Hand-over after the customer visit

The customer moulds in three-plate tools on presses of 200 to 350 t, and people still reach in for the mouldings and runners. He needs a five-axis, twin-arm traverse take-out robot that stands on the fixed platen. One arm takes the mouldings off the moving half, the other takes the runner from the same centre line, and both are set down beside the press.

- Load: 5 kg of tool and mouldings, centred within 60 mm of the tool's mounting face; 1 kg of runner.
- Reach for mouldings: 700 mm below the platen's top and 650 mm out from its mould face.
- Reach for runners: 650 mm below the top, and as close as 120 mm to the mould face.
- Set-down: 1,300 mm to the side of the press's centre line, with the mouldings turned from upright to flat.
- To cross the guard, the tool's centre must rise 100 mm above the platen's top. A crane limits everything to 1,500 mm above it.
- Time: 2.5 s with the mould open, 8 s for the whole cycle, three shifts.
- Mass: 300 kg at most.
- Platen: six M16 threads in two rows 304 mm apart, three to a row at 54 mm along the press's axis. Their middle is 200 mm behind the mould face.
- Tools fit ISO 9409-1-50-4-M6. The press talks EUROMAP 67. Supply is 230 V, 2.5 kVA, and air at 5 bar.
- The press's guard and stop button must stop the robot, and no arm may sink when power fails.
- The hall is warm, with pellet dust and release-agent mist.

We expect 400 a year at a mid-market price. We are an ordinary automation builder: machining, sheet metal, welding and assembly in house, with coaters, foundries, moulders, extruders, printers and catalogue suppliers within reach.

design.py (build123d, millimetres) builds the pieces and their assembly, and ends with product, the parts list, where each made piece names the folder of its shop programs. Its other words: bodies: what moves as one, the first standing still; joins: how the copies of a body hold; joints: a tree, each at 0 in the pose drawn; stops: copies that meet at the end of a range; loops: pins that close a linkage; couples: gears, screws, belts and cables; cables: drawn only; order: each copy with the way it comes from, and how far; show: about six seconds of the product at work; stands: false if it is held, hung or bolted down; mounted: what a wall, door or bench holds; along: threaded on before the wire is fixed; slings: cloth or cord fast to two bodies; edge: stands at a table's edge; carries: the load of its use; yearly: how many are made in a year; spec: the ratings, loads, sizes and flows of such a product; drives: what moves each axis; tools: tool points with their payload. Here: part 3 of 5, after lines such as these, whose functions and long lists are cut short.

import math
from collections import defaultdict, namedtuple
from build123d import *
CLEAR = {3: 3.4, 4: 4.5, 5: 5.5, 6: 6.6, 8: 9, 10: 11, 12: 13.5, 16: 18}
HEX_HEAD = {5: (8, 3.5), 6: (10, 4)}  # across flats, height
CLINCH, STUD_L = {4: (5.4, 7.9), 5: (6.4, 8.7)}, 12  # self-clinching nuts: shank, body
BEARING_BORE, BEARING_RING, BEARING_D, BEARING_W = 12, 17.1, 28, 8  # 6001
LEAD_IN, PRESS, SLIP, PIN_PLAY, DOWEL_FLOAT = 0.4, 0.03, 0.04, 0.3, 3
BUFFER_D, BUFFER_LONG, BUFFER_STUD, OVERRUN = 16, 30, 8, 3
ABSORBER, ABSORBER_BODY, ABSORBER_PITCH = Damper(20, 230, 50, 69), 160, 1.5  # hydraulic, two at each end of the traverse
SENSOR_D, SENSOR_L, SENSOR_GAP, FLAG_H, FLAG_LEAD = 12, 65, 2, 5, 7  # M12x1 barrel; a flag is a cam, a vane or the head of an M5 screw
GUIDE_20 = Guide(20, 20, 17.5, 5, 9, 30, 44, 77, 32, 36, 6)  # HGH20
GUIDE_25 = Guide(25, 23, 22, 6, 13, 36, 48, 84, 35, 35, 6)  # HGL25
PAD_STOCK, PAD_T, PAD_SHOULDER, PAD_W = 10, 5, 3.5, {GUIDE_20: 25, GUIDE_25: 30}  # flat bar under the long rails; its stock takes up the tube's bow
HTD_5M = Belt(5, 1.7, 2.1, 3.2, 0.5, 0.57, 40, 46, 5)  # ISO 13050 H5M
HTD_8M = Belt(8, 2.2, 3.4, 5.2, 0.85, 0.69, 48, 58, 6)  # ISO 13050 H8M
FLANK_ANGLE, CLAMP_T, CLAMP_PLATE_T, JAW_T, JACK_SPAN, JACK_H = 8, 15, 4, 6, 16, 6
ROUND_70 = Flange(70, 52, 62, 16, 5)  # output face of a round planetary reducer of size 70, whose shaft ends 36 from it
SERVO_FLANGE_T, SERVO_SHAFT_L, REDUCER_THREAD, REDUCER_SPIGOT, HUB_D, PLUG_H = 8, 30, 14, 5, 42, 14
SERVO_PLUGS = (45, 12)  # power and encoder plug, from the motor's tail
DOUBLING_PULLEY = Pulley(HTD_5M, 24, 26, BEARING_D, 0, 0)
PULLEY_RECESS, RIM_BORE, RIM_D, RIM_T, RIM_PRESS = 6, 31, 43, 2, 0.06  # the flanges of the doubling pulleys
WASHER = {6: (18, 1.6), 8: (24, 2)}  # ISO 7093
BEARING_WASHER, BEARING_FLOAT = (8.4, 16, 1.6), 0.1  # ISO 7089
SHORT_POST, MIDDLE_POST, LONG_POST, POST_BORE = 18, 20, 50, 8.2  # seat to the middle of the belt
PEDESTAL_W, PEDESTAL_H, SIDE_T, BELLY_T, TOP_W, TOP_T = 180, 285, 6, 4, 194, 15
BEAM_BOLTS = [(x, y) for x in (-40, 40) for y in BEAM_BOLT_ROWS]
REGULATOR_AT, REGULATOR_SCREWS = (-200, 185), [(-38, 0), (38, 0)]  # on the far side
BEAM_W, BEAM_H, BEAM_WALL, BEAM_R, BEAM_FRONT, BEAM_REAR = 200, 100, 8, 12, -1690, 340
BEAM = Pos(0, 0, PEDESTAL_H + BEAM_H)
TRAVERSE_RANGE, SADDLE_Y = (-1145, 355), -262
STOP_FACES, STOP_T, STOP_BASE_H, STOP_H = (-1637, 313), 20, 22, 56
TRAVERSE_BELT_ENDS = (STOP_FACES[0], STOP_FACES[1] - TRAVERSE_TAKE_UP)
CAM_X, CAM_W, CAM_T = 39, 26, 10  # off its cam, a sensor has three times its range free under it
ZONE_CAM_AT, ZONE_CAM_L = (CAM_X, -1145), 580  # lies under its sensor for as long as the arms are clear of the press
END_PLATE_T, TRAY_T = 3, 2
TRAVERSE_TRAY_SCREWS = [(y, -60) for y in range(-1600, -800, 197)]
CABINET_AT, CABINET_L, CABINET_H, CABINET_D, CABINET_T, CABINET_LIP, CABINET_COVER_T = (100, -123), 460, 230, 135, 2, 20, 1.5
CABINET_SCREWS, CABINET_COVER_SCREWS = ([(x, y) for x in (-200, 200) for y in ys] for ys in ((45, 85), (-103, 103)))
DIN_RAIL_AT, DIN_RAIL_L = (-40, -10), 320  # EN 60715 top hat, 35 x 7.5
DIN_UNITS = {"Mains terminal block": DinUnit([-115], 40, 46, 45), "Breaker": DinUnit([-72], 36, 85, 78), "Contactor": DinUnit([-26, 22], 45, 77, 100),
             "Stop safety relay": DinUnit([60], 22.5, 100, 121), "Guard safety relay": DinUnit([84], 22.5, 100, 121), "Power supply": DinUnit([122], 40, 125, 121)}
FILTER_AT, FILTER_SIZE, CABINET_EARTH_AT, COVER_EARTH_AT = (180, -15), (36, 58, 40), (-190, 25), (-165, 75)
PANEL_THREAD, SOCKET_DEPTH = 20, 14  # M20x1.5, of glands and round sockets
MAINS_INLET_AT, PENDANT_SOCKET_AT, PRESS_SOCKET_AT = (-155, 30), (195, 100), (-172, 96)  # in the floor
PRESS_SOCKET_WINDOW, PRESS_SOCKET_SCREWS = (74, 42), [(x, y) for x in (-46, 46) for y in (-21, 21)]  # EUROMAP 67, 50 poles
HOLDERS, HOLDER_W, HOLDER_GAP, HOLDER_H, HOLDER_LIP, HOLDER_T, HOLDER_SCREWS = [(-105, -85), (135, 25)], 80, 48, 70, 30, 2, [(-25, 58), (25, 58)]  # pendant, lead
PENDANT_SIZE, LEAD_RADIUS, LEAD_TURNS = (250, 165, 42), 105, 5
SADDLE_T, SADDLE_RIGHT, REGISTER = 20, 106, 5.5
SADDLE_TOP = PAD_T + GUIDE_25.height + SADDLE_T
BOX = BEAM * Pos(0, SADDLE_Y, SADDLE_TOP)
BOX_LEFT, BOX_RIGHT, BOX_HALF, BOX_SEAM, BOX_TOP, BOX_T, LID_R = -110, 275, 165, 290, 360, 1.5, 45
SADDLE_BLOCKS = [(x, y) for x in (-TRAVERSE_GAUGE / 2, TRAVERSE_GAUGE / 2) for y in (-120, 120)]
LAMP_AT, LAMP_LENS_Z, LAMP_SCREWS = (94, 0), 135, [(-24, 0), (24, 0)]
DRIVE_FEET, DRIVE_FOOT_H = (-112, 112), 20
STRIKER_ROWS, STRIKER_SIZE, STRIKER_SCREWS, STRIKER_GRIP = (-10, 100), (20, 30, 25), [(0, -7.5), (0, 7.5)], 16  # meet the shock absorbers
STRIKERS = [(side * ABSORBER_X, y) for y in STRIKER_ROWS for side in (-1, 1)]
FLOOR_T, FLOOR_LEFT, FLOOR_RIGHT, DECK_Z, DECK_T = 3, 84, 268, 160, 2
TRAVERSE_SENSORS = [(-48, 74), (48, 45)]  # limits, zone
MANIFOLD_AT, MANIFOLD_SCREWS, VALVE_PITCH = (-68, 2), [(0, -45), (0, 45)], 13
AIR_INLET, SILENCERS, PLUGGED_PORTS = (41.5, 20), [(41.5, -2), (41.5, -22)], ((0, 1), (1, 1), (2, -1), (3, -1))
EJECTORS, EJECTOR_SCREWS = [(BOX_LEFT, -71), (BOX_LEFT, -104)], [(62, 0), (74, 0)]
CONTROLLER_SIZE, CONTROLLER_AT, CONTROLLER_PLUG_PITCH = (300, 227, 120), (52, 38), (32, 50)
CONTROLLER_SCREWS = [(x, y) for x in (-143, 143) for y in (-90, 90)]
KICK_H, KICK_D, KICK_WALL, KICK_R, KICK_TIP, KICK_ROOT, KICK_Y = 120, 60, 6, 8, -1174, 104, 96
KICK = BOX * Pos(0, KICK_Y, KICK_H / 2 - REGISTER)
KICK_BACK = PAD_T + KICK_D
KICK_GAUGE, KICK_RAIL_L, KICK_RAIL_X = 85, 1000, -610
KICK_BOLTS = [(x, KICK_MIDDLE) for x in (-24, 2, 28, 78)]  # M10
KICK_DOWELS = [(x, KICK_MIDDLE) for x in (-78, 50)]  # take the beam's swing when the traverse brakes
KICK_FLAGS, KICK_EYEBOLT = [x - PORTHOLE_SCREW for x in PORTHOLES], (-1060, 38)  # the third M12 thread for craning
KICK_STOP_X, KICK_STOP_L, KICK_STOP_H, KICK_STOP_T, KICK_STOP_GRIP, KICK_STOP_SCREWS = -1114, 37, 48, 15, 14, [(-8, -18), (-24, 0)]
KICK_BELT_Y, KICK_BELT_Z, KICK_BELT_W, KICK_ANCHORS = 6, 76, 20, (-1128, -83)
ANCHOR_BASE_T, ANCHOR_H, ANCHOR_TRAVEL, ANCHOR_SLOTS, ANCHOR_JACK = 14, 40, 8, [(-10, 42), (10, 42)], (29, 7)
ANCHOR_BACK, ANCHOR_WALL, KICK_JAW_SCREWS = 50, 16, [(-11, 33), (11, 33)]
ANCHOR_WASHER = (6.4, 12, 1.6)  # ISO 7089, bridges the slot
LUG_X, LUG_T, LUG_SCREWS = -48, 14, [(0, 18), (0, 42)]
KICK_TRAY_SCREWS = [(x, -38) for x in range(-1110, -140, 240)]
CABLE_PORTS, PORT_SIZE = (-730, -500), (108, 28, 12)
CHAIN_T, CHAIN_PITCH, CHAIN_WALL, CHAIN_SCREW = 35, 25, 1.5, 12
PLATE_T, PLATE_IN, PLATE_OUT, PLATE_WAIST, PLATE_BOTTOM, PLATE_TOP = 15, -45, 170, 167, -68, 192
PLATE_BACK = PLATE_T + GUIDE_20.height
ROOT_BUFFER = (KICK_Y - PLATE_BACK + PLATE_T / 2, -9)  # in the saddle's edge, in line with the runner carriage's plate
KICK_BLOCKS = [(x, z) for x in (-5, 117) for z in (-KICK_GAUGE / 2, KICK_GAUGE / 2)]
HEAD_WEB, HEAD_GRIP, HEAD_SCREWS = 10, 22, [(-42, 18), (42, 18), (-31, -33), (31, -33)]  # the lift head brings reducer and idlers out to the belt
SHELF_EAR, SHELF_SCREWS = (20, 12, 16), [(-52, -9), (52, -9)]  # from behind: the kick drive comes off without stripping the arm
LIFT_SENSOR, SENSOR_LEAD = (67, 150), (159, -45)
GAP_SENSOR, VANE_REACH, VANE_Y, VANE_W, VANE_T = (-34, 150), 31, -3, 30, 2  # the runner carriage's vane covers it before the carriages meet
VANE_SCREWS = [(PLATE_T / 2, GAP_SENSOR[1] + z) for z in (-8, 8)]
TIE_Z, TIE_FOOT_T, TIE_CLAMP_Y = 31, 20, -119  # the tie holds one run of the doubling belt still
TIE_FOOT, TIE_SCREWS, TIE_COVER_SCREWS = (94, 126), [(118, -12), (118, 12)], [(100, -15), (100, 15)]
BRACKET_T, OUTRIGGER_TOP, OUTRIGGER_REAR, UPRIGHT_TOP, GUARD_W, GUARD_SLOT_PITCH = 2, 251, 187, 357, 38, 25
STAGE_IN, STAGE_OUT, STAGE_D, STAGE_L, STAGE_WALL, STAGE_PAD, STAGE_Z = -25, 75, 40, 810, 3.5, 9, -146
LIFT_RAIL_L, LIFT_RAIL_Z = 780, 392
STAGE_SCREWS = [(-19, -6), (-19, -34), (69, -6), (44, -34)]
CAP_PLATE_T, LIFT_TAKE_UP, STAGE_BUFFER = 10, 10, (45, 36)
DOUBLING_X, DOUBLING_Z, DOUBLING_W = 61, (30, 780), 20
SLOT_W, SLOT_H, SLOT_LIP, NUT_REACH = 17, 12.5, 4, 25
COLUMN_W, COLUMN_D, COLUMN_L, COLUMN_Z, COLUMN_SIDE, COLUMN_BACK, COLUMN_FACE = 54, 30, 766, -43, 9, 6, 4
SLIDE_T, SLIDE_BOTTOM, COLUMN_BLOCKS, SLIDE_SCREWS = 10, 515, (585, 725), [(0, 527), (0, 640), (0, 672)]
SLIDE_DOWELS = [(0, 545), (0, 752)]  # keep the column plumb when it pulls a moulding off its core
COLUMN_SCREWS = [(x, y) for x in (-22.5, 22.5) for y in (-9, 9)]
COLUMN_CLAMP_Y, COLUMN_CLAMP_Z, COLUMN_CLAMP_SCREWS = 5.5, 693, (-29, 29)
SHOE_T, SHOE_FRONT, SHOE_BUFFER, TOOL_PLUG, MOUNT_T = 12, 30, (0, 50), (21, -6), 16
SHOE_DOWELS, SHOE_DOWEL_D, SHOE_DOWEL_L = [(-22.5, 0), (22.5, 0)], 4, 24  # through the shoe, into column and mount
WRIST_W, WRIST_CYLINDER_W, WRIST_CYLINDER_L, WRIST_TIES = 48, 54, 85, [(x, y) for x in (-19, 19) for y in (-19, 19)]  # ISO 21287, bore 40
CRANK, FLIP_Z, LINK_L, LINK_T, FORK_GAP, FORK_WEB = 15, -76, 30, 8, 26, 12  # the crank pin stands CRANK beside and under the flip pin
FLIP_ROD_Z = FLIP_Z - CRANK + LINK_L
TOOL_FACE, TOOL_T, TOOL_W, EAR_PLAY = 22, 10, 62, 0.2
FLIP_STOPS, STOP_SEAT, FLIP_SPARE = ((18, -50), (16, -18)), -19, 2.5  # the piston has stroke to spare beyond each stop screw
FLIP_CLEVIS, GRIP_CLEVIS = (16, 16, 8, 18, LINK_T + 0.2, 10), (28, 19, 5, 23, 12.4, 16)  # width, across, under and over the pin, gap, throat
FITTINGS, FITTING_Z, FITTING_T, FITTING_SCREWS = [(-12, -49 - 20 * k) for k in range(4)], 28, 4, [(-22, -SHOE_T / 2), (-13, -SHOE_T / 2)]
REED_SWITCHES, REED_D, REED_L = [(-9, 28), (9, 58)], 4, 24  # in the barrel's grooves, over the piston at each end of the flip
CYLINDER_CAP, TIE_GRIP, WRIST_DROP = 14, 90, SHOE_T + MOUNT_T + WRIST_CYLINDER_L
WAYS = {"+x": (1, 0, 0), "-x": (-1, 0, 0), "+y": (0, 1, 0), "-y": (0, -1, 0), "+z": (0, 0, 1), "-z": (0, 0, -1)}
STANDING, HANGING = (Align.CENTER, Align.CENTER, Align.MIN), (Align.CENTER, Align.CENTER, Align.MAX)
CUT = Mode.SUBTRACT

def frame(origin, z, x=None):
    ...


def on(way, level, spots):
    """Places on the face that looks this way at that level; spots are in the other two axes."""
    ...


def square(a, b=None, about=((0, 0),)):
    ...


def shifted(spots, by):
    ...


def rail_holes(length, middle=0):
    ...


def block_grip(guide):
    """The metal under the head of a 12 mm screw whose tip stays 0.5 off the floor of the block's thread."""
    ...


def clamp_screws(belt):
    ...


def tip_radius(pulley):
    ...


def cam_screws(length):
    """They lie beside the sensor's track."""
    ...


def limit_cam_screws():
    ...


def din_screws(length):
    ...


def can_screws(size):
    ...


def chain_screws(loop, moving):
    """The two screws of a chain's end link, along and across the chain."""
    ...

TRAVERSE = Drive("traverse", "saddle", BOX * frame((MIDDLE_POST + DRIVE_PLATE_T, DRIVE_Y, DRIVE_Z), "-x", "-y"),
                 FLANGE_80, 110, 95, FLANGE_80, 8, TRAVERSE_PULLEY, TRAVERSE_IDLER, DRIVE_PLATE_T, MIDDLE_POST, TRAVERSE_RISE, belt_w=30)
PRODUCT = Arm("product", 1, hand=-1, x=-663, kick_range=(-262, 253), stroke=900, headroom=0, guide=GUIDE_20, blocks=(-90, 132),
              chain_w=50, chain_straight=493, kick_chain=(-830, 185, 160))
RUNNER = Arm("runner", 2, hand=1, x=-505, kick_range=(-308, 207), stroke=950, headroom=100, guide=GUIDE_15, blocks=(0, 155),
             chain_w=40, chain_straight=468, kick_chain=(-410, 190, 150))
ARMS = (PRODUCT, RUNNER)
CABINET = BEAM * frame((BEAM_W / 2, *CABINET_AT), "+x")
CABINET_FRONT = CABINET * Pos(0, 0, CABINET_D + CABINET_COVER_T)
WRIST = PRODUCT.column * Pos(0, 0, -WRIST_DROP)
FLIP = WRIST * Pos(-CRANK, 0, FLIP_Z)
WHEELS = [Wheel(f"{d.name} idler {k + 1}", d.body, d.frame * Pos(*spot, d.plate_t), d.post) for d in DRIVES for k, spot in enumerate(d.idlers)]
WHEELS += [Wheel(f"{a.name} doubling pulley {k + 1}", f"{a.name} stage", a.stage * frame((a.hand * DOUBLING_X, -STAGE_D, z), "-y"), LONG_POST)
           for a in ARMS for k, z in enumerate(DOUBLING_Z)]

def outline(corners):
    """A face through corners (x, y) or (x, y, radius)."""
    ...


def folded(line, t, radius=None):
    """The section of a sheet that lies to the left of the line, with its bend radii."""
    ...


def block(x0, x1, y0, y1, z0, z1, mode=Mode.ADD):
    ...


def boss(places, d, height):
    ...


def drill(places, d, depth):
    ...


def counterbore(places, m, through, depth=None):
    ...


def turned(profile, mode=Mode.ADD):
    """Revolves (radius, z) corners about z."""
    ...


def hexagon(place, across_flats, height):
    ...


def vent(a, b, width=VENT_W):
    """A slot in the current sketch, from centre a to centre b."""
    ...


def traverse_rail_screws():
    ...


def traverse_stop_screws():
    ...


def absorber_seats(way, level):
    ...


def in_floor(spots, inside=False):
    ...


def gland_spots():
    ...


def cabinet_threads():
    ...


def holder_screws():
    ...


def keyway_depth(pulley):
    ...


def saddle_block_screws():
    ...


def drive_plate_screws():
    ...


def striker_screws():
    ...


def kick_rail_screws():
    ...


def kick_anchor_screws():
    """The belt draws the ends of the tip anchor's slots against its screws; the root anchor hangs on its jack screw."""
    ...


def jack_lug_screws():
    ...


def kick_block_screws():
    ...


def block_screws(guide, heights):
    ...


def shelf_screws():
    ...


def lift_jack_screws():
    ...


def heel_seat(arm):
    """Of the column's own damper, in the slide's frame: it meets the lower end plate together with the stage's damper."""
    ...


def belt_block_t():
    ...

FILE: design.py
def make_shock_absorber():
    """Its cap's face is z = 0."""
    body, rod, tail = ABSORBER.d / 2, 3, -ABSORBER.length
    nose = tail + ABSORBER_BODY
    with BuildPart() as absorber:
        turned([(0, tail), (body - 1, tail), (body, tail + 1), (body, nose), (rod, nose), (rod, nose + ABSORBER.stroke), (body - 1, nose + ABSORBER.stroke), (body - 1, 0, 2), (0, 0)])
    return absorber.part


def make_grommet():
    with BuildPart() as grommet:
        turned([(2.2, -1.5), (5.5, -1.5, 1), (5.5, 0), (4.5, 0), (4.5, BRACKET_T), (6.5, BRACKET_T), (6.5, BRACKET_T + 1.5, 1), (2.2, BRACKET_T + 1.5)])
    return grommet.part


def make_edge_grommet(length, width, radius, wall):
    """Edging strip all round a window in a wall that lies under z = 0."""
    with BuildPart() as edging:
        with BuildSketch(Plane.XY, Plane.XY.offset(-wall - 1)):
            RectangleRounded(length + 3, width + 3, radius + 1.5)
        extrude(amount=1)
        with BuildSketch():
            RectangleRounded(length, width, radius)
        extrude(amount=-wall)
        with BuildSketch():
            RectangleRounded(length - 4, width - 4, radius - 2)
        extrude(amount=wall + 1, both=True, mode=CUT)
    return edging.part


def make_clinch_nut(m):
    shank, body = CLINCH[m]
    with BuildPart() as nut:
        turned([(m / 2, -0.9), (shank / 2, -0.9), (shank / 2, 0), (body / 2, 0), (body / 2, 2), (m / 2, 2)])
    return nut.part


def make_earth_stud():
    with BuildPart() as stud:
        Cylinder(2, STUD_L, align=STANDING)
    return stud.part


def make_pillar():
    with BuildPart() as pillar:
        hexagon(Pos(), 13, DECK_Z)
        Cylinder(3, 10, align=HANGING)
        drill([Pos(0, 0, DECK_Z)], 6, 14)
    return pillar.part


# ---- Bought: guides
def rail_section(guide, play=0.0):
    half, top = guide.rail_w / 2 + play, guide.rail_h + play
    side = [(half, 0), (half, 0.3 * top), (half - 2.5, 0.45 * top), (half - 2.5, 0.6 * top), (half, 0.75 * top), (half, top - 1.5), (half - 1.5, top)]
    return Plane.YZ * outline(side + [(-y, z) for y, z in side[::-1]])


def make_rail(guide, length):
    with BuildPart() as rail:
        extrude(rail_section(guide), length / 2, both=True)
        counterbore(on("+z", guide.rail_h, [(x, 0) for x in rail_holes(length)]), guide.screw, guide.rail_h, guide.rail_h - guide.grip)
    return rail.part


def block_threads(guide):
    return on("+z", guide.height, square(guide.along, guide.across))


def make_guide_block(guide):
    """In the rail's frame, with wipers at both ends and a grease nipple."""
    length, width = guide.block_l / 2, guide.block_w / 2
    with BuildPart() as part:
        block(11 - length, length - 11, -width, width, 4.5, guide.height)
        block(-length, length, 0.5 - width, width - 0.5, 4.5, guide.height - 1)
        boss(on("+x", length, [(0, guide.height - 6)]), 6, 6)
        extrude(rail_section(guide, 0.03), length, both=True, mode=CUT)
        drill(block_threads(guide), guide.screw, guide.thread)
    return part.part


# ---- Bought: drives
def make_servo(drive):
    size, length = drive.flange.size, drive.motor_l
    with BuildPart() as servo:
        with BuildSketch():
            RectangleRounded(size, size, 4)
        extrude(amount=18 - length)
        with Locations(*on("+z", -SERVO_FLANGE_T, square(size))):  # the corners are fluted for the screws
            Box(size * 0.36, size * 0.36, length, align=HANGING, mode=CUT)
        with BuildSketch():
            RectangleRounded(0.7 * size, 0.7 * size, 8)  # encoder cap
        extrude(amount=-length)
        boss([Pos()], drive.flange.spigot - SLIP, 3)
        for tail in SERVO_PLUGS:
            block(-9, 9, 0, size / 2 + PLUG_H, tail - length - 9, tail - length + 9)
        drill(on("+z", 0, drive.bolts), CLEAR[drive.flange.screw], SERVO_FLANGE_T)
        drill([Pos(0, 0, 3)], drive.flange.shaft + 0.1, length - 5)
        drill([Pos(0, 0, -14)], size / 2 + 1, 52)
    return servo.part


def make_servo_rotor(drive):
    with BuildPart() as rotor:
        boss([Pos(0, 0, 8.2 - drive.motor_l)], drive.flange.shaft, drive.motor_l - 8.2 + SERVO_SHAFT_L)
        boss([Pos(0, 0, -65)], drive.flange.size / 2, 50)
    return rotor.part


def make_reducer(drive):
    size, length, flanged = drive.flange.size, drive.reducer_l, drive.face is not ROUND_70
    with BuildPart() as case:
        with BuildSketch(Plane.XY.offset(-length), *[Plane.XY.offset(-16)] * flanged):
            RectangleRounded(size, size, 4)
        extrude(amount=16)
        Cylinder(drive.face.size / 2 - flanged, length, align=HANGING)
        boss([Pos()], drive.face.spigot - SLIP, REDUCER_SPIGOT)
        rear = on("-z", -length, [(0, 0)])
        drill(rear, drive.flange.spigot, 4)
        drill(rear, HUB_D, SERVO_SHAFT_L + 5.1)
        drill([hub_screw(drive) * Pos(0, 0, size)], 8, size)  # the key's way to the hub's screw
        drill(rear, 36, length + REDUCER_SPIGOT - 4)
        drill(rear, drive.pulley.bore + 6.1, length + REDUCER_SPIGOT)
        drill(on("+z", 0, drive.face_bolts), drive.face.screw, REDUCER_THREAD)
        drill(on("-z", -length, drive.bolts), drive.flange.screw, REDUCER_THREAD)
    return case.part


def hub_screw(drive):
    return frame((4, drive.flange.shaft / 2 + 4.5, 11 - drive.reducer_l), "+x")


def make_reducer_input(drive):
    with BuildPart() as hub:
        boss([Pos(0, 0, 5 - drive.reducer_l)], HUB_D - 0.1, SERVO_SHAFT_L)
        drill(on("-z", -drive.reducer_l, [(0, 0)]), drive.flange.shaft, SERVO_SHAFT_L + 1)
        block(-0.75, 0.75, 0, HUB_D, -drive.reducer_l, 0, CUT)
        drill([hub_screw(drive) * Pos(0, 0, 20)], 7.5, 20)
        drill([hub_screw(drive)], CLEAR[4], 4)
        drill([hub_screw(drive)], 4, 25)
    return hub.part


def make_reducer_output(drive):
    """The planet carrier with its keyed shaft."""
    pulley, start, tip = drive.pulley, SERVO_SHAFT_L + 5.2 - drive.reducer_l, drive.washer_z - 0.5
    shaft = pulley.bore / 2 - 0.01
    with BuildPart() as output:
        turned([(0, start), (17.95, start), (17.95, REDUCER_SPIGOT - 4.2), (pulley.bore / 2 + 3, REDUCER_SPIGOT - 4.2), (pulley.bore / 2 + 3, drive.shoulder),
                (shaft, drive.shoulder), (shaft, tip - LEAD_IN), (shaft - LEAD_IN, tip), (0, tip)])
        block(0, keyway_depth(pulley) - 0.3, 0.01 - pulley.key / 2, pulley.key / 2 - 0.01, drive.shoulder + 1, tip - 1)
        drill([Pos(0, 0, tip)], pulley.screw, 16)
    return output.part


# ---- Bought: belts and chains
def tooth_corners(belt):
    """One tooth: along the belt, and out from its land."""
    root, tip = belt.groove / 2 - 0.15, belt.groove / 5
    return [(-root, 0), (-tip, belt.tooth - 0.1), (tip, belt.tooth - 0.1), (root, 0)]


def make_belt_span(belt, length, width):
    """The straight run of an open belt, from x = 0; the land is z = 0 and the teeth point down."""
    teeth = [((k + 0.5) * belt.pitch + along, -out) for k in range(round(length / belt.pitch)) for along, out in tooth_corners(belt)]
    with BuildPart() as span:
        with BuildSketch(Plane.XZ):
            Polygon((0, 0), *teeth, (length, 0), (length, belt.back), (0, belt.back), align=None)
        extrude(amount=width / 2, both=True)
    return span.part


def make_belt_wrap(drive):
    """The stretch of an open belt that is led round idlers and pulley, with half the pulley's teeth in mesh."""
    belt, teeth = drive.pulley.belt, drive.pulley.teeth
    back, inner, tread, low = belt.back, tip_radius(drive.pulley), drive.idler.d / 2, -drive.rise
    profile = [(-out, along) for along, out in tooth_corners(belt)]
    tooth = outline([(back / 2, profile[0][1]), *profile, (back / 2, profile[-1][1])])
    leg, cord = drive.rise - tread, tread + back - belt.cord
    runs = [(k + 0.5) * belt.pitch for k in range(int((leg + 0.9 * cord) / belt.pitch))]
    with BuildPart() as wrap:
        with BuildSketch():
            add(outline([(drive.spread + 1, low), (inner + back, low, tread), (inner + back, inner + back, inner + back), (-0.01, inner + back),
                         (-0.01, inner), (inner, inner, inner), (inner, low - back, tread + back), (drive.spread + 1, low - back)]))
            with Locations(*[Pos(drive.spread, -min(run, leg)) * Rot(0, 0, math.degrees(max(run - leg, 0) / cord)) * Pos(-tread - back, 0) for run in runs]):
                add(tooth)
            mirror(about=Plane.YZ)
            with PolarLocations(inner, teeth // 2, 180 / teeth, 180):
                add(tooth)
        extrude(amount=drive.belt_w / 2, both=True)
    return wrap.part


def make_doubling_belt():
    """An endless belt along y, about the middle between its pulleys; the column's run lies at -x."""
    back, radius, span = HTD_5M.back, tip_radius(DOUBLING_PULLEY), DOUBLING_Z[1] - DOUBLING_Z[0]
    with BuildPart() as loop:
        with BuildSketch():
            SlotCenterToCenter(span, 2 * (radius + back), rotation=90)
            SlotCenterToCenter(span, 2 * radius, rotation=90, mode=CUT)
            with GridLocations(0, span, 1, 2):
                Circle(radius + 0.5, mode=CUT)
            with Locations((-radius - 0.3, 0)):  # the column's run stays straight into the pulleys
                Rectangle(0.6, span + 10)
        extrude(amount=DOUBLING_W / 2, both=True)
    return loop.part


def chain_path(loop):
    """The centre line of a chain: a straight, the bend, a sagging arc and the straight to the moving end."""
    sweep = math.radians(loop.sweep)
    with BuildLine() as path:
        bend = JernArc(Line((0, 0), (loop.straight, 0)) @ 1, (1, 0), loop.radius, loop.sweep)
        if loop.sweep < 180:
            bend = JernArc(bend @ 1, bend % 1, (loop.rise - (bend @ 1).Y) / (1 + math.cos(sweep)), 180 - loop.sweep)
        Line(bend @ 1, (loop.end, loop.rise))
    return path.wire()


def make_cable_chain(loop):
    path, half = chain_path(loop), CHAIN_T / 2
    links = round(path.length / CHAIN_PITCH)
    joints = [(path @ (k / links), path % (k / links)) for k in range(links + 1)]
    beside = lambda k, along, out: joints[k][0] + joints[k][1] * along + Vector(0, 0, 1).cross(joints[k][1]) * out
    edges, bars = {-1: [], 1: []}, []
    for k in range(links):
        for side in (-1, 1):
            a, b = beside(k, 1, side * half), beside(k + 1, -1, side * half)
            edges[side] += [beside(k, 0, side * 4.5), a, b]
            run = (b - a).normalized()
            inward = Vector(0, 0, -side).cross(run) * CHAIN_WALL
            bars.append(Face(Wire.make_polygon([a + run * 2, b - run * 2, b - run * 2 + inward, a + run * 2 + inward])))
    eyes = [Wire.make_circle(2.5, Plane(point)) for point, _ in joints[1:-1]]
    cheek = Face(Wire.make_polygon(edges[-1] + edges[1][::-1]), eyes)
    inside = loop.width / 2 - CHAIN_WALL
    with BuildPart() as chain:
        extrude([Pos(0, 0, z) * cheek for z in (-loop.width / 2, inside)], CHAIN_WALL, (0, 0, 1))
        extrude([Pos(0, 0, -inside) * bar for bar in bars], 2 * inside, (0, 0, 1))
        for moving in (0, 1):
            drill(on("+y", moving * loop.rise + half, chain_screws(loop, moving)), CLEAR[5], CHAIN_T)
    return chain.part


# ---- Bought: pneumatics
def make_air_cylinder(width, length, bore, rod, ties, tie):
    """A square-bodied cylinder that stands on its front face, with a flow-control elbow at each end."""
    with BuildPart() as barrel:
        with BuildSketch():
            RectangleRounded(width, width, 3)
            with Locations(*[(-width / 2, k * width / 6) for k in (-1, 0, 1)]):
                Circle(1, mode=CUT)
            if width == WRIST_CYLINDER_W:
                with Locations(*[(place.position.X, place.position.Y) for place in reed_places()]):
                    Circle(REED_D / 2, mode=CUT)  # switch grooves
        extrude(amount=length)
        for port in cylinder_ports(width, length):
            boss([port], 10, 12)
        drill(on("+z", length, ties), CLEAR[tie], length)
        drill([Pos(0, 0, length - CYLINDER_CAP)], bore, length - 2 * CYLINDER_CAP)
        drill([Pos(0, 0, CYLINDER_CAP)], rod + 0.1, CYLINDER_CAP)
    return barrel.part


def reed_places():
    return [Pos(x, WRIST_CYLINDER_W / 2 - 1.5, z) for x, z in REED_SWITCHES]


def cylinder_ports(width, length):
    way, level = ("+x", width / 2) if width == WRIST_CYLINDER_W else ("-y", -width / 2)
    return on(way, level, [(-6, 14), (6, length - 18)])


def make_piston_rod(bore, rod, thread, below, above, shoulder_z):
    """The piston lies between the heights below and above; the rod ends in a stud."""
    with BuildPart() as piston:
        turned([(0, shoulder_z - thread), (thread / 2, shoulder_z - thread), (thread / 2, shoulder_z), (rod / 2, shoulder_z), (rod / 2, below + 0.1),
                (bore / 2 - 0.05, below + 0.1), (bore / 2 - 0.05, above - 0.1), (0, above - 0.1)])
    return piston.part


def make_bulkhead_fitting():
    """A push-in bulkhead union for 6 mm tube; its collar bears at z = 0."""
    with BuildPart() as fitting:
        hexagon(Pos(), 15, 6)
        turned([(3.1, -24), (5.5, -24), (5.5, -21), (4.5, -21), (4.5, -19), (6, -19), (6, 18), (4.5, 18), (4.5, 20), (5.5, 20), (5.5, 23), (3.1, 23)])
        drill([Pos(0, 0, 23)], 6.2, 47)
    return fitting.part

def make_tube_coupling():
    """A plug-in reducer that takes a tube of the suction tool; its stem stands above z = 0."""
    with BuildPart() as coupling:
        turned([(2, 14), (3.1, 14), (3.1, 0), (6.5, 0, 2), (6.5, -32), (5, -32), (5, -34), (6.5, -34), (6.5, -37), (4, -37), (4, -18), (2, -18)])
    return coupling.part


def make_valve_manifold():
    with BuildPart() as manifold:
        block(-30, 30, -50, 50, 0, 8)
        block(-30, 49, -40, 40, 0, 26)
        for k in range(6):
            y = (k - 2.5) * VALVE_PITCH
            block(-34, 34, y - 5.5, y + 5.5, 26, 58)
            for side in (-1, 1):
                boss(on("+z", 58, [(8 * side, y)]), 10, 2 if (k, side) in PLUGGED_PORTS else 8)
        boss(on("+z", 26, [AIR_INLET]), 13, 10)
        boss(on("+z", 26, SILENCERS), 12, 22)
        drill(on("+z", 8, MANIFOLD_SCREWS), CLEAR[4], 8)
    return manifold.part


def make_vacuum_ejector():
    """Its vacuum switch and pressure switch look out of the box at x = 0."""
    with BuildPart() as ejector:
        block(2, 80, -15, 15, 0, 8)
        block(2, 55, -15, 15, 0, 52)
        for z in (18, 41):
            block(-1, 2, -14, 14, z - 10.5, z + 10.5)
            block(-1, 1.5, -8, 8, z - 5.5, z + 5.5, CUT)
        boss(on("+z", 52, [(24, 0), (44, 0)]), 10, 8)
        drill(on("+z", 8, EJECTOR_SCREWS), CLEAR[4], 8)
    return ejector.part


def make_filter_regulator():
    """On its wall plate z = 0, with y up."""
    with BuildPart() as unit:
        block(-46, 46, -14, 14, 0, 3)
        block(-26, 26, -20, 20, 3, 56)
        boss(on("+y", 20, [(0, 30)]), 34, 45)
        boss(on("-y", -20, [(0, 30)]), 40, 62)
        boss([Pos(0, 0, 56)], 38, 16)
        drill(on("+z", 3, REGULATOR_SCREWS), CLEAR[5], 3)
    return unit.part


# ---- Bought: electrics
def make_proximity_sensor():
    with BuildPart() as sensor:
        turned([(0, 0), (SENSOR_D / 2, 0), (SENSOR_D / 2, SENSOR_L - 6), (4, SENSOR_L - 6), (4, SENSOR_L), (0, SENSOR_L)])
    return sensor.part


def make_reed_switch():
    with BuildPart() as switch:
        Cylinder(REED_D / 2, REED_L)
    return switch.part


def make_small_switch():
    with BuildPart() as switch:
        block(-5, 5, -20, 6, 0, 6)
        with BuildSketch():
            vent((0, -2.5), (0, 2.5), CLEAR[3])  # sets the switching point
        extrude(amount=6, mode=CUT)
    return switch.part


def make_tool_plug():
    with BuildPart() as plug:
        block(-6, 14, -6, 6, 0, 2)
        block(8, 14, -6, 6, 0, 6)
        block(8, 26, -38, 6, 6, 18)
        drill([Pos(0, 0, 2)], CLEAR[4], 2)
    return plug.part


def make_controller():
    length, width, height = CONTROLLER_SIZE
    with BuildPart() as unit:
        block(14 - length / 2, length / 2 - 14, -width / 2, width / 2, 5, height - 10)
        with Locations(*[(0, y) for _, y in CONTROLLER_SCREWS[:2]]):  # feet
            Box(length, 20, 2, align=STANDING)
            Box(length - 28, 20, 5, align=STANDING)
        with Locations((0, 0, 10)), GridLocations(0, 12, 1, 13):
            Box(length, 6, 30, align=STANDING, mode=CUT)  # heat sink channels
        with Locations((0, 0, height - 10)), GridLocations(*CONTROLLER_PLUG_PITCH, 8, 4):
            Box(22, 30, 10, align=STANDING)  # keyed plugs
        drill(on("+z", 2, CONTROLLER_SCREWS), CLEAR[4], 2)
    return unit.part


def make_din_rail(length):
    with BuildPart() as rail:
        with BuildSketch(Plane.YZ):
            add(folded([(-17.5, 6.5), (-13.5, 6.5), (-13.5, 0), (13.5, 0), (13.5, 6.5), (17.5, 6.5)], 1, 0.5))
        extrude(amount=length / 2, both=True)
        drill(on("+z", 1, din_screws(length)), CLEAR[4], 1)
    return rail.part


def make_din_unit(sizes):
    _, width, across, height = sizes
    with BuildPart() as unit:
        block(-width / 2, width / 2, -across / 2, across / 2, 4, height - 12)
        block(-width / 2, width / 2, -20, 20, height - 12, height)
        block(-width, width, -17.55, 17.55, 6.45, 7.5, CUT)
        block(-width, width, -16.9, 16.9, 4, 6.5, CUT)
    return unit.part


def make_can(size):
    """A mains filter or a braking resistor, on two feet."""
    with BuildPart() as can:
        Box(size[0], size[1] + 24, 2, align=STANDING)
        Box(*size, align=STANDING)
        drill(on("+z", 2, can_screws(size)), CLEAR[4], 2)
    return can.part


def make_base_socket():
    """The 50-pole bulkhead housing of EUROMAP 67."""
    with BuildPart() as socket:
        Box(104, 56, 3, align=STANDING)
        Box(82, 56, 26, align=STANDING)
        with BuildSketch():
            RectangleRounded(PRESS_SOCKET_WINDOW[0] - 1, PRESS_SOCKET_WINDOW[1] - 1, 2)
        extrude(amount=-SOCKET_DEPTH)
        with Locations((0, -12, 26), (0, 12, 26)):
            Box(66, 18, 10, align=HANGING, mode=CUT)
        drill(on("+z", 3, PRESS_SOCKET_SCREWS), CLEAR[4], 3)
    return socket.part


def make_panel_fitting(thread, bore=0):
    """A cable gland or a round socket; its collar bears at z = 0."""
    with BuildPart() as fitting:
        hexagon(Pos(), thread + 4, 5)
        turned([(0, -SOCKET_DEPTH), (thread / 2, -SOCKET_DEPTH), (thread / 2, 0), (thread / 2 + 1, 0), (thread / 2 + 1, 20, 2), (0, 20)])
        if bore:
            drill([Pos(0, 0, 20)], bore, 20 + SOCKET_DEPTH)
    return fitting.part


def make_teach_pendant():
    with BuildPart() as pendant:
        with BuildSketch():
            RectangleRounded(*PENDANT_SIZE[:2], 25)
        extrude(amount=PENDANT_SIZE[2])
        block(-95, 60, -48, 45, 40, 42, CUT)
        boss([Pos(92, 48, 42)], 18, 10)
        boss([Pos(92, 48, 52)], 32, 10)  # emergency stop
    return pendant.part


def make_lamp_stalk():
    with BuildPart() as stalk:
        with BuildSketch():
            SlotOverall(64, 36)
        extrude(amount=9)
        with BuildSketch(Plane.XZ):
            add(outline([(-19, 0), (19, 0), (19, 50, 19), (-19, 50, 19)]))  # the folding knuckle
        extrude(amount=13, both=True)
        boss(on("-y", 16, [(0, 31)]), 12, 32)
        turned([(0, 45), (12, 45), (12, 78), (8, 82), (8, 92), (20, 95), (24, 102), (24, LAMP_LENS_Z), (0, LAMP_LENS_Z)])
        drill(on("-z", 0, LAMP_SCREWS), 4, 9)
    return stalk.part


def make_lamp_lens():
    with BuildPart() as lens:
        turned([(22, 0), (24, 0), (23, 87, 5), (0, 87), (0, 85), (21, 85, 3)])
    return lens.part


def make_dowel(d, length):
    with BuildPart() as dowel:
        Cylinder(d / 2, length, align=STANDING)
        chamfer(dowel.edges().filter_by(GeomType.CIRCLE), d / 10)
    return dowel.part


# ---- Order of assembly. Each step also files its copies under their body, and fit() keeps the places of small repeated parts.
BODIES, PLACES, JOINS = defaultdict(list), defaultdict(list), []
SCREW_STANDARDS = {"Cap": "ISO4762", "Button": "ISO7380", "Pan": "ISO7045", "Hex": "ISO4017"}


def put(body, names, way="+z", travel=300):
    names = [names] if isinstance(names, str) else names
    BODIES[body] += [name for name in names if not name.startswith("@")]
    return {"put": names, "from": list(WAYS.get(way, way)), "travel": travel}


def thread(body, name):
    BODIES[body].append(name)
    return {"put": [name], "in_place": "threaded"}


def unit(parts, way, travel=300):
    """The parts of one bought unit go in together; parts maps each copy to its body."""
    steps = [put(body, name, way, travel) for name, body in parts.items()]
    return {**steps[0], "put": list(parts)}


def axis_of(place, sign=1):
    return tuple(round(sign * v, 6) for v in place.z_axis.direction)


def piece_name(kind):
    """Button heads and short screws go in with thread lock. Screws that are set or undone again, and those on ABS, which it cracks, have a nylon patch."""
    if kind.startswith(("Button screw", "Cap screw M10", "Cap screw M12")) or kind in ("Cap screw M5x6", "Cap screw M5x10"):
        return f"{kind}, thread lock"
    return kind + ", nylon patch" * kind.startswith(("Pan screw", "Cap screw M5x25", "Cap screw M6x30", "Cap screw M6x35"))


def register(kind, place):
    PLACES[kind].append(place)
    return f"{piece_name(kind)}-{len(PLACES[kind])}"


def fit(body, kind, datum, places, travel=None, side=1):
    """Small parts that come in along their own z."""
    places = [datum * place for place in places]
    travel = travel or (int(kind.rpartition("x")[2]) + 25 if " screw M" in kind else 60)
    return put(body, [register(kind, place) for place in places], axis_of(places[0], side), travel)


def group(name, steps, way="+z", travel=300):
    return [{"group": name, "steps": steps}, put("frame", "@" + name, way, travel)]


def join(name, others, how):
    JOINS.extend([name, other, how] for other in others)


POST_NAMES = {SHORT_POST: "Short post", MIDDLE_POST: "Middle post", LONG_POST: "Long post"}
WHEEL_COPIES, DRIVE_COPIES = {}, {}


def wheel_steps(prefix, kind):
    """A post, a wheel with two bearings pressed in, and the screw that holds the post down, at 20 N m: an idler's foot then stays down to 55 N m,
    and the drives' peak force gives it 38."""
    steps = []
    for wheel in (w for w in WHEELS if w.name.startswith(prefix)):
        way, middle = axis_of(wheel.seat), wheel.seat * Pos(0, 0, wheel.post)
        copy = WHEEL_COPIES[wheel.name] = register(kind, middle)
        bench = [put(wheel.name, copy, way)]
        for z in (-BEARING_W, 0):
            inner, outer = (register(f"Bearing {ring} ring", middle * Pos(0, 0, z)) for ring in ("inner", "outer"))
            bench.append(unit({inner: wheel.body, outer: wheel.name}, way, 40))
            join(outer, [copy], "press")
        length = {"Kick idler": 40, "Lift idler": 45, "Traverse idler": 45, "Doubling pulley": 75}[kind]
        if kind == "Doubling pulley":
            for end in ("-z", "+z"):
                bench.append(fit(wheel.name, "Pulley flange", middle, on(end, WAYS[end][2] * (DOUBLING_PULLEY.width / 2 - RIM_T), [(0, 0)])))
                join(copy, bench[-1]["put"], "press")
        steps += [fit(wheel.body, POST_NAMES[wheel.post], wheel.seat, [Pos()]), *group(wheel.name, bench, way, 60),
                  fit(wheel.body, "Bearing washer", middle, [Pos(0, 0, BEARING_W + BEARING_FLOAT)]),
                  fit(wheel.body, f"Button screw M8x{length}", middle, [Pos(0, 0, BEARING_W + BEARING_FLOAT + BEARING_WASHER[2])])]
    return steps


def drive_steps(drive, title, pulley_kind, idler_kind):
    body, back, m, end = drive.body, axis_of(drive.frame, -1), drive.flange.screw, drive.pulley.screw
    rotor, shaft, bolt = f"{drive.name} rotor", f"{drive.name} pulley", f"Cap screw M{m}x{16 if m == 5 else 20}"
    part = DRIVE_COPIES[drive.name] = {kind: register(f"{title} {kind}", drive.motor if "servo" in kind else drive.frame)
                                       for kind in ("reducer", "reducer input", "reducer output", "servo", "servo rotor")}
    part["pulley"] = register(pulley_kind, drive.frame * Pos(0, 0, drive.shoulder))
    part["wrap"] = register(f"{title} belt wrap", drive.frame * Pos(0, 0, drive.belt_z))
    join(part["reducer input"], [part["servo rotor"]], "clamp")
    face_bolt, seat = ("Button screw M5x20", drive.plate_t) if drive.face is ROUND_70 else (bolt, drive.plate_t - m - 0.5)
    return [unit({part["reducer"]: body, part["reducer input"]: rotor, part["reducer output"]: shaft}, back, 120),
            fit(body, face_bolt, drive.frame, on("+z", seat, drive.face_bolts)),
            unit({part["servo"]: body, part["servo rotor"]: rotor}, back, 120),
            fit(rotor, "Cap screw M4x16", drive.frame, [hub_screw(drive)], 60),
            fit(body, bolt, drive.motor, on("-z", -SERVO_FLANGE_T, drive.bolts), drive.motor_l + 20),
            put(shaft, part["pulley"], axis_of(drive.frame), 60),
            fit(shaft, f"Washer M{end}", drive.frame, [Pos(0, 0, drive.washer_z)]),
            fit(shaft, f"Button screw M{end}x16", drive.frame, [Pos(0, 0, drive.washer_z + WASHER[end][1])]),
            *wheel_steps(f"{drive.name} idler", idler_kind)]


def sensor_steps(body, datum, way, face, flag, spots):
    """Proximity sensors, screwed in until they stand off their flag, and their lock nuts."""
    tip = flag + sum(WAYS[way]) * SENSOR_GAP
    return [fit(body, "Proximity sensor", datum, on(way, tip, spots), 90), fit(body, "Lock nut", datum, on(way, face, spots))]


def clamp_steps(body, belt, places):
    """The plates over the ends of an open belt; places are those of the clamps."""
    top = CLAMP_T + belt.back
    bolts = [place * spot for place in places for spot in on("+z", top + CLAMP_PLATE_T, clamp_screws(belt))]
    return [fit(body, "Small clamp plate" if belt is HTD_5M else "Large clamp plate", Pos(), [place * Pos(0, 0, top) for place in places]),
            fit(body, f"Button screw M{belt.screw}x16", Pos(), bolts)]


def pin_steps(body, kind, place, d, grip):
    clip = place * Pos(0, 0, grip + PIN_PLAY)
    return [fit(body, kind, place, [Pos()], grip + 20, -1), put(body, register(f"Clip {d - 2}", clip), tuple(-clip.x_axis.direction), 30)]


def chain_steps(name, fixed, moving, place, loop, fixed_t, moving_t, moving_way="+y"):
    """Each end link is bolted to the sheet that it lies on."""
    steps = [thread(moving, name)]
    for end, (body, way, sheet) in enumerate(((fixed, "-y", fixed_t), (moving, moving_way, moving_t))):
        out, spots = WAYS[way][1], chain_screws(loop, end)
        skin = end * loop.rise + out * CHAIN_T / 2
        nuts = [register("Nut M5", place * spot * Rot(180, 0, 0)) for spot in on(way, skin - out * CHAIN_WALL, spots)]
        steps += [put(body, nuts, tuple(-place.x_axis.direction), 20), fit(body, "Button screw M5x10", place, on(way, skin + out * sheet, spots))]
    return steps


def pressed_in(sheet, kind, datum, places, side=1, body="saddle"):
    step = fit(body, kind, datum, places, 20, side)
    join(sheet, step["put"], "press")
    return step


def earth_steps(sheet, place, t, body="saddle"):
    """A stud, pressed in from the face at place, and the nut for the wire's lug; the coat is masked round it."""
    return [pressed_in(sheet, "Earth stud", place, [Pos()], -1, body), fit(body, "Earth nut", place, [Pos(0, 0, t)])]


def frame_steps():
    sides, walls, pads = ["Pedestal near side-1", "Pedestal far side-1"], ["Pedestal wall-1", "Pedestal wall-2"], ["Traverse rail pad-1", "Traverse rail pad-2"]
    for plate in ("Pedestal foot-1", "Pedestal belly-1", *walls, "Pedestal top-1"):
        join(plate, sides, "weld")  # MIG fillets
    join("Traverse beam-1", ["Beam end plate-1", *pads], "weld")  # the pads in staggered stitches
    return [put("frame", "Pedestal foot-1"), put("frame", sides), put("frame", ["Pedestal belly-1", *walls]), put("frame", "Pedestal top-1"),
            *group("beam", [put("frame", "Traverse beam-1"), put("frame", "Beam end plate-1", "+y"), put("frame", pads)]),
            fit("frame", "Cap screw M12x20", BEAM, on("+z", BEAM_WALL - BEAM_H, BEAM_BOLTS), 140),
            put("frame", ["Traverse rail-1", "Traverse rail-2"]),
            fit("frame", "Cap screw M6x25", BEAM, on("+z", PAD_T + GUIDE_25.grip, traverse_rail_screws())),
            put("frame", ["Zone cam-1", "Limit cam-1", "Limit cam-2"]),
            fit("frame", "Button screw M5x16", BEAM, on("+z", CAM_T, limit_cam_screws() + shifted(cam_screws(ZONE_CAM_L), ZONE_CAM_AT))),
            put("frame", ["Traverse tray-1", "Earth screw-1", "Filter regulator-1"], "+x"),
            fit("frame", "Button screw M5x8", BEAM, on("+x", BEAM_W / 2 + TRAY_T, TRAVERSE_TRAY_SCREWS)),
            fit("frame", "Cap screw M5x10", Pos(), on("+x", PEDESTAL_W / 2 + 3, shifted(REGULATOR_SCREWS, REGULATOR_AT)))]


CABINET_EARTH, COVER_EARTH = CABINET * Pos(*CABINET_EARTH_AT), CABINET_FRONT * on("-z", 0, [COVER_EARTH_AT])[0]
CABINET_RAIL, PRESS_SOCKET = CABINET * Pos(*DIN_RAIL_AT, CABINET_T), CABINET * in_floor([PRESS_SOCKET_AT])[0]
PENDANT = CABINET_FRONT * Pos(*HOLDERS[0]) * Pos(0, PENDANT_SIZE[1] / 2, HOLDER_T + (HOLDER_GAP - PENDANT_SIZE[2]) / 2)


def cabinet_steps():
    body, case, cover, (rail_screws, filter_screws) = "frame", "Cabinet-1", "Cabinet cover-1", cabinet_threads()
    units = [register(name, CABINET_RAIL * Pos(x, 0)) for name, sizes in DIN_UNITS.items() for x in sizes.places]
    for name in units:
        join(name, ["DIN rail-1"], "snap")
    bench = [put(body, case), pressed_in(case, "Clinch nut M4", CABINET, on("-z", 0, rail_screws + filter_screws) + on("-z", CABINET_D - CABINET_T, CABINET_COVER_SCREWS), body=body),
             pressed_in(case, "Clinch nut M4", PRESS_SOCKET, on("-z", -CABINET_T, PRESS_SOCKET_SCREWS), body=body), *earth_steps(case, CABINET_EARTH, CABINET_T, body),
             put(body, "Base socket-1", "-z", 60), fit(body, "Button screw M4x8", PRESS_SOCKET, on("+z", 3, PRESS_SOCKET_SCREWS))]
    for kind, spots in (("Cable gland", gland_spots()), ("Mains inlet", [MAINS_INLET_AT]), ("Pendant socket", [PENDANT_SOCKET_AT])):
        bench += [fit(body, kind, CABINET, in_floor(spots)), fit(body, "Thin nut", CABINET, in_floor(spots, inside=True))]
    bench += [put(body, ["Mains filter-1", "DIN rail-1"], "+x"),
              fit(body, "Button screw M4x8", CABINET, on("+z", CABINET_T + 1, rail_screws) + on("+z", CABINET_T + 2, filter_screws)), put(body, units, "+x")]
    front = [put(body, cover), pressed_in(cover, "Clinch nut M4", CABINET, on("-z", CABINET_D, holder_screws()), body=body), *earth_steps(cover, COVER_EARTH, CABINET_COVER_T, body),
             fit(body, "Pendant holder", CABINET_FRONT, on("+z", 0, HOLDERS)), fit(body, "Button screw M4x8", CABINET_FRONT, on("+z", HOLDER_T, holder_screws()))]
    join("Teach pendant-1", ["Pendant holder-1"], "rests")
    return [*group("cabinet", bench, "+x"), fit(body, "Button screw M5x10", CABINET, on("+z", CABINET_T, CABINET_SCREWS)),
            *group("cabinet cover", front, "+x"), fit(body, "Button screw M4x8", CABINET_FRONT, on("+z", 0, CABINET_COVER_SCREWS)), put(body, "Teach pendant-1")]


TRAVERSE_STOPS = [BEAM * Pos(0, y, 0) * Rot(0, 0, turn) for y, turn in zip(STOP_FACES, (0, 180))]
TRAVERSE_CLAMPS = [BEAM * Pos(0, y + side * HTD_8M.clamp_l / 2, 0) * Rot(0, 0, side * 90) for y, side in zip(TRAVERSE_BELT_ENDS, (1, -1))]


def saddle_steps():
    jack = on("-y", -STOP_T, [(-JACK_SPAN / 2, JACK_H), (JACK_SPAN / 2, JACK_H)])
    drive = [put("saddle", "Drive plate-1"), *drive_steps(TRAVERSE, "Traverse", "Traverse pulley", "Traverse idler")]
    bench = [put("saddle", "Saddle-1"),
             fit("saddle", "Guide block 25", BOX, [Pos(x, y, PAD_T - SADDLE_TOP) * Rot(0, 0, math.copysign(90, y)) for x, y in SADDLE_BLOCKS], side=-1),
             fit("saddle", "Cap screw M6x12", BOX, on("+z", block_grip(GUIDE_25) - SADDLE_T, saddle_block_screws())),
             fit("saddle", "Striker", BOX, on("+z", -SADDLE_T, STRIKERS), side=-1),
             fit("saddle", "Cap screw M6x25", BOX, on("-z", -SADDLE_T - STRIKER_GRIP, striker_screws())),
             *sensor_steps("saddle", BOX, "+z", 0, CAM_T - SADDLE_TOP, TRAVERSE_SENSORS),
             *group("traverse drive", drive),
             fit("saddle", "Cap screw M8x35", BOX, on("+z", DRIVE_FOOT_H, drive_plate_screws()))]
    absorbers = []
    for stop, face, limit, row in zip(TRAVERSE_STOPS, STOP_FACES, TRAVERSE_RANGE, STRIKER_ROWS):
        reach = abs(SADDLE_Y + limit + row - face) - STRIKER_SIZE[1] / 2 - OVERRUN
        absorbers += [fit("frame", "Shock absorber", stop, absorber_seats("+y", reach), reach + 30, -1), fit("frame", "Thin nut", stop, absorber_seats("-y", -STOP_T), 130)]
    return [*group("saddle", bench, "+y", 800),
            fit("frame", "Traverse stop", Pos(), TRAVERSE_STOPS),
            fit("frame", "Cap screw M8x25", BEAM, on("+z", STOP_BASE_H - 8.5, traverse_stop_screws())),
            *absorbers,
            fit("frame", "Large belt clamp", Pos(), TRAVERSE_CLAMPS),
            *[fit("frame", "Cap screw M6x35", stop, jack) for stop in TRAVERSE_STOPS],
            thread("frame", "Traverse belt-1"), thread("saddle", "Traverse belt wrap-1"),
            *clamp_steps("frame", HTD_8M, TRAVERSE_CLAMPS)]


def kick_beam_steps():
    dowels = fit("saddle", "Beam dowel", BOX, on("+z", KICK_WALL - REGISTER - 20, shifted(KICK_DOWELS, (0, KICK_Y))))
    join("Saddle-1", dowels["put"], "press")
    pads = ["Kick rail pad-1", "Kick rail pad-2"]
    join("Kick beam-1", pads, "weld")  # MIG stitches, between the windows
    return [dowels, *group("kick beam", [put("saddle", "Kick beam-1"), put("saddle", pads, "-y")]),
            fit("saddle", "Cap screw M10x20", KICK, on("+z", KICK_WALL - KICK_H / 2, KICK_BOLTS), 150),
            put("saddle", ["Kick rail-1", "Kick rail-2"], "-y", 40),
            fit("saddle", "Cap screw M5x20", KICK, on("-y", -GUIDE_20.grip, kick_rail_screws())),
            fit("saddle", "Cap screw M5x6", KICK, on("-y", PAD_T, [(x, 0) for x in KICK_FLAGS])),
            fit("saddle", "Kick damper", BOX, on("-x", BOX_LEFT + BOX_T, [ROOT_BUFFER])),
            fit("saddle", "Port grommet", KICK, on("+y", KICK_BACK, [(x, 0) for x in CABLE_PORTS])),
            put("saddle", "Kick tray-1", "+y"),
            fit("saddle", "Button screw M5x8", KICK, on("+y", KICK_BACK + TRAY_T, KICK_TRAY_SCREWS))]


def carriage_steps(arm):
    body, title, at, guide = f"{arm.name} carriage", arm.name.title(), arm.carriage, arm.guide
    shelf = [fit(body, "Kick shelf", arm.kick.frame, [Pos()]), *drive_steps(arm.kick, "Kick", "Kick pulley", "Kick idler")]
    bench = [put(body, f"{title} carriage plate-1"),
             fit(body, "Guide block 20", at, [frame((arm.hand * x, PLATE_BACK, z), "-y", (arm.hand, 0, 0)) for x, z in KICK_BLOCKS], side=-1),
             fit(body, "Cap screw M5x12", at, arm.on("-y", PLATE_T - block_grip(GUIDE_20), kick_block_screws())),
             fit(body, f"Guide block {guide.size}", at, [frame((0, -guide.height, z), "+y", way) for z, way in zip(arm.blocks, ("+z", "-z"))], side=-1),
             fit(body, f"Cap screw M{guide.screw}x12", at, arm.on("+y", block_grip(guide), block_screws(guide, arm.blocks))),
             *sensor_steps(body, at, "-y", 0, PLATE_BACK + PAD_T - FLAG_H, [(arm.hand * arm.kick_sensor[0], 0)]),
             *sensor_steps(body, at, "+y", PLATE_T, FLAG_H - guide.height, [(arm.hand * LIFT_SENSOR[0], LIFT_SENSOR[1])]),
             *group(f"{arm.name} kick drive", shelf, "+y"),
             fit(body, "Cap screw M6x25", at, arm.on("+y", PLATE_T + SHELF_EAR[1], shelf_screws())),
             put(body, f"{title} lift head-1", "-y"),
             fit(body, "Cap screw M6x35", arm.lift.frame, on("+z", HEAD_WEB - arm.head_t + HEAD_GRIP, HEAD_SCREWS)),
             *drive_steps(arm.lift, f"{title} lift", "Lift pulley", "Lift idler")]
    if arm is RUNNER:
        bench += [fit(body, "Kick damper", at, on("-x", PLATE_IN, [(PLATE_T / 2, 0)])),
                  put(body, "Gap vane-1", "-x"), fit(body, "Button screw M4x10", at, on("-x", PLATE_IN - VANE_T, VANE_SCREWS))]
    else:
        bench += sensor_steps(body, at, "+y", PLATE_T, VANE_Y, [(-GAP_SENSOR[0], GAP_SENSOR[1])])
    return group(body, bench, "-x", 900)


def kick_belt_steps():
    top = KICK * Pos(0, 0, KICK_H / 2)
    anchors, land = [Pos(x, 0, 0) for x in KICK_ANCHORS], KICK_BELT_Y - HTD_5M.back
    return [put("saddle", "Kick stop-1", "-y"),
            fit("saddle", "Cap screw M8x20", KICK, on("-y", PAD_T - KICK_STOP_GRIP, shifted(KICK_STOP_SCREWS, (KICK_STOP_X, KICK_GAUGE / 2)))),
            fit("saddle", "Kick damper", KICK, on("+x", KICK_STOP_X, [(PLATE_T / 2 - PLATE_BACK, KICK_GAUGE / 2)])),
            fit("saddle", "Kick anchor", top, anchors), put("saddle", "Jack lug-1"),
            fit("saddle", "Anchor washer", top, on("+z", ANCHOR_BASE_T, kick_anchor_screws())),
            fit("saddle", "Hex screw M6x25", top, on("+z", ANCHOR_BASE_T + ANCHOR_WASHER[2], kick_anchor_screws())),  # a flat spanner reaches them under the deck
            fit("saddle", "Hex screw M6x20", top, on("+z", ANCHOR_BASE_T, jack_lug_screws())),
            fit("saddle", "Cap screw M6x35", top, on("+x", LUG_X + LUG_T / 2, [ANCHOR_JACK])),
            thread("saddle", "Kick belt-1"), *[thread(a.kick.body, DRIVE_COPIES[a.kick.name]["wrap"]) for a in ARMS],
            put("saddle", [register("Kick belt jaw", top * place * Pos(0, land, 0)) for place in anchors], "-y", 40),
            fit("saddle", "Button screw M5x16", top, [place * spot for place in anchors for spot in on("-y", land - JAW_T, KICK_JAW_SCREWS)])]


def lift_clamps(arm):
    """The lower clamp is drawn down by its jack screws; the upper one stands on the top plate."""
    ends = ((LIFT_TAKE_UP, "+z"), (STAGE_L + CAP_PLATE_T, "+z"))
    return [arm.stage * frame((arm.hand * STAGE_OUT, -STAGE_D / 2, z + HTD_5M.clamp_l / 2), (arm.hand, 0, 0), way) for z, way in ends]


def arm_steps(arm):
    carriage, stage, column = (f"{arm.name} {part}" for part in ("carriage", "stage", "column"))
    title, guide, n, out, inward = arm.name.title(), arm.guide, arm.number, (arm.hand, 0, 0), (-arm.hand, 0, 0)
    rail_screw, nut_at = f"Cap screw M{guide.screw}x16", [(DOUBLING_X, SLOT_LIP + 5 - STAGE_D)]
    rails = [frame((0, y, LIFT_RAIL_Z), way, "+z") for y, way in ((0, "+y"), (-STAGE_D, "-y"))]
    nuts = [register("Tension nut", arm.stage * frame((arm.hand * DOUBLING_X, SLOT_LIP - STAGE_D, z), "-y", way)) for z, way in zip(DOUBLING_Z, ("-z", "+z"))]
    stage_bench = [put(stage, f"{title} stage-1"),
                   *[step for rail in rails for step in (fit(stage, f"Lift rail {guide.size}", arm.stage, [rail]),
                                                         fit(stage, rail_screw, arm.stage * rail, on("+z", guide.grip, [(x, 0) for x in rail_holes(LIFT_RAIL_L)])))],
                   fit(stage, "Cap screw M5x10", arm.stage, arm.on("+y", 0, arm.flag)),
                   put(stage, nuts[0], "-z", 60), put(stage, nuts[1], "+z", 60)]
    slide = arm.column * Pos(0, COLUMN_D / 2, 0)
    belt_block = arm.column * frame((arm.hand * COLUMN_W / 2, COLUMN_CLAMP_Y, COLUMN_CLAMP_Z), out, "+z")
    jaw = belt_block * Pos(0, 0, belt_block_t() + HTD_5M.back)
    dowels = fit(column, "Column dowel", slide, on("-y", SLIDE_T, SLIDE_DOWELS))
    join(f"{title} slide-1", dowels["put"], "press")
    column_bench = [put(column, f"{title} slide-1"), dowels,
                    fit(column, f"Guide block {guide.size}", slide, [frame((0, SLIDE_T + guide.height, z), "-y", "+z") for z in COLUMN_BLOCKS], side=-1),
                    fit(column, f"Cap screw M{guide.screw}x10", slide, on("-y", guide.screw + 0.5, block_screws(guide, COLUMN_BLOCKS))),
                    fit(column, "Kick damper", slide, arm.on(*heel_seat(arm))),
                    put(column, f"Column-{n}", "-y"),
                    fit(column, "Cap screw M5x10", slide, on("+y", SLIDE_T - 5.5, SLIDE_SCREWS)),
                    fit(column, "Belt block", belt_block, [Pos()]),
                    fit(column, "Cap screw M5x16", arm.column, arm.on("+x", COLUMN_W / 2 + belt_block_t() - 5.5, [(0, COLUMN_CLAMP_Z + z) for z in COLUMN_CLAMP_SCREWS]))]
    tie = arm.carriage * Pos(0, 0, TIE_Z) * Rot(0, 90 - 90 * arm.hand, 0)
    tie_clamp = tie * frame((DOUBLING_X + tip_radius(DOUBLING_PULLEY) - CLAMP_T, TIE_CLAMP_Y, 0), "+x", "+z")
    ends = []
    for way, z in (("-z", -CAP_PLATE_T), ("+z", STAGE_L + CAP_PLATE_T)):
        plate = arm.stage * Pos(0, 0, z - WAYS[way][2] * CAP_PLATE_T / 2) * Rot(0, 90 - 90 * arm.hand, 0)
        end = [put(stage, register("Stage end plate", plate), way, 20)]
        if way == "-z" and arm is PRODUCT:  # its damper goes in on the bench: the tongue leaves no room over it
            end = group("product end plate", [*end, fit(stage, "Lift damper", arm.stage, arm.on("+z", 0, [STAGE_BUFFER]))], way, 60)
        ends += [*end, fit(stage, "Cap screw M6x25", arm.stage, arm.on(way, z, STAGE_SCREWS)),
                 fit(stage, "Cap screw M5x25", arm.stage, arm.on(way, z, nut_at))]
    shoe = [put(column, f"{title} shoe-1"), fit(column, "Shoe dowel", arm.column, on("+z", -(SHOE_T + SHOE_DOWEL_L) / 2, SHOE_DOWELS))]
    join(f"{title} shoe-1", shoe[1]["put"], "press")
    if arm is PRODUCT:
        shoe.append(fit(column, "Long buffer", arm.column, on("+z", 0, [SHOE_BUFFER])))
    else:
        ends.append(fit(stage, "Runner damper", arm.stage, arm.on("+z", 0, [STAGE_BUFFER]), 40))
    return [*group(stage, stage_bench, "+z", 520), *group(column, column_bench, "+z", 900), *ends,
            *wheel_steps(f"{arm.name} doubling", "Doubling pulley"),
            fit(stage, "Lift damper", arm.stage, arm.on("-z", STAGE_L, [STAGE_BUFFER])),
            fit(stage, "Small belt clamp", Pos(), lift_clamps(arm)),
            fit(stage, "Cap screw M6x30", arm.stage, arm.on("-z", -CAP_PLATE_T, lift_jack_screws())),
            fit(stage, "Cap screw M6x20", arm.stage, arm.on("-z", STAGE_L, lift_jack_screws())),
            thread(stage, f"{title} lift belt-1"), thread(carriage, f"{title} lift belt wrap-1"),
            *clamp_steps(stage, HTD_5M, lift_clamps(arm)),
            put(carriage, register("Belt tie", tie), "-y"),
            fit(carriage, "Cap screw M6x30", tie, on("-y", -TIE_FOOT_T, TIE_SCREWS)),
            thread(stage, f"Doubling belt-{n}"),
            fit(column, "Belt jaw", jaw, [Pos()], 15),
            fit(column, "Button screw M5x16", jaw, on("+z", JAW_T, clamp_screws(HTD_5M))),
            *clamp_steps(carriage, HTD_5M, [tie_clamp]),
            *group(f"{arm.name} shoe", shoe, "-z", 60),
            fit(column, "Cap screw M5x16", arm.column, on("-z", 5.5 - SHOE_T, COLUMN_SCREWS))]

def wrist_steps():
    body, rod, tool, link = "product column", "flip rod", "flip", "flip link"
    pin_at = lambda x, z, grip: WRIST * frame((x, -grip / 2, z), "+y", "-x")
    bushes = [register("Wrist bush", FLIP * frame((0, side * WRIST_W / 2, 0), (0, -side, 0))) for side in (-1, 1)]
    join("Wrist fork-1", bushes, "press")  # wrapped bushes come oversize for an H7 seat, and are drawn as fitted
    under_head = TOOL_T - TOOL_FACE + HEX_HEAD[5][1]
    eyes = fit(link, "Link bush", Pos(), [pin_at(0, z, LINK_T) for z in (FLIP_Z - CRANK, FLIP_ROD_Z)], 30)
    join("Flip link-1", eyes["put"], "press")
    linkage = [put(rod, "Flip clevis-1"), *group("bushed link", [put(link, "Flip link-1"), eyes], "-z", 40),
               *pin_steps(rod, "Link pin", pin_at(0, FLIP_ROD_Z, FLIP_CLEVIS[1]), 8, FLIP_CLEVIS[1])]
    bench = [put(body, "Wrist fork-1"), put(body, bushes[0], "-y", 30), put(body, bushes[1], "+y", 30),
             fit(body, "Stop nut", WRIST, on("-x", STOP_SEAT, FLIP_STOPS[:1])), fit(body, "Hex screw M5x12", WRIST, on("-x", under_head - CRANK, FLIP_STOPS[:1])),
             fit(body, "Stop nut", WRIST, on("-z", FLIP_Z, FLIP_STOPS[1:])), fit(body, "Hex screw M5x16", WRIST, on("-z", under_head + FLIP_Z, FLIP_STOPS[1:])),
             unit({"Flip cylinder-1": body, "Flip piston rod-1": rod, "Reed switch-1": body, "Reed switch-2": body}, "+z", 80), put(body, "Wrist mount-1"),
             fit(body, "Cap screw M5x100", WRIST, on("+z", TIE_GRIP, WRIST_TIES)),
             *group("flip linkage", linkage, "-z", 90), put(tool, "Tool bracket-1", "-x", 80),
             *pin_steps(tool, "Flip pin", pin_at(-CRANK, FLIP_Z, TOOL_W), 10, TOOL_W),
             *pin_steps(tool, "Crank pin", pin_at(0, FLIP_Z - CRANK, TOOL_W), 8, TOOL_W)]
    bank = [put(body, "Fitting bracket-1"), fit(body, "Bulkhead fitting", WRIST, on("+z", FITTING_Z + FITTING_T, FITTINGS), 30),
            fit(body, "Lock nut", WRIST, on("-z", FITTING_Z, FITTINGS)),
            fit(body, "Tube coupling", WRIST, on("+z", FITTING_Z + FITTING_T - 24, FITTINGS), 30, -1)]
    for k, coupling in enumerate(bank[-1]["put"]):
        join(coupling, [f"Bulkhead fitting-{k + 1}"], "press")  # pushed in by hand, and held by the fitting's grab ring
    return [*group("wrist", bench, "-z", 60), *group("fittings", bank, "-y", 60),
            fit(body, "Button screw M4x10", PRODUCT.column, on("-y", -SHOE_FRONT - FITTING_T, FITTING_SCREWS))]
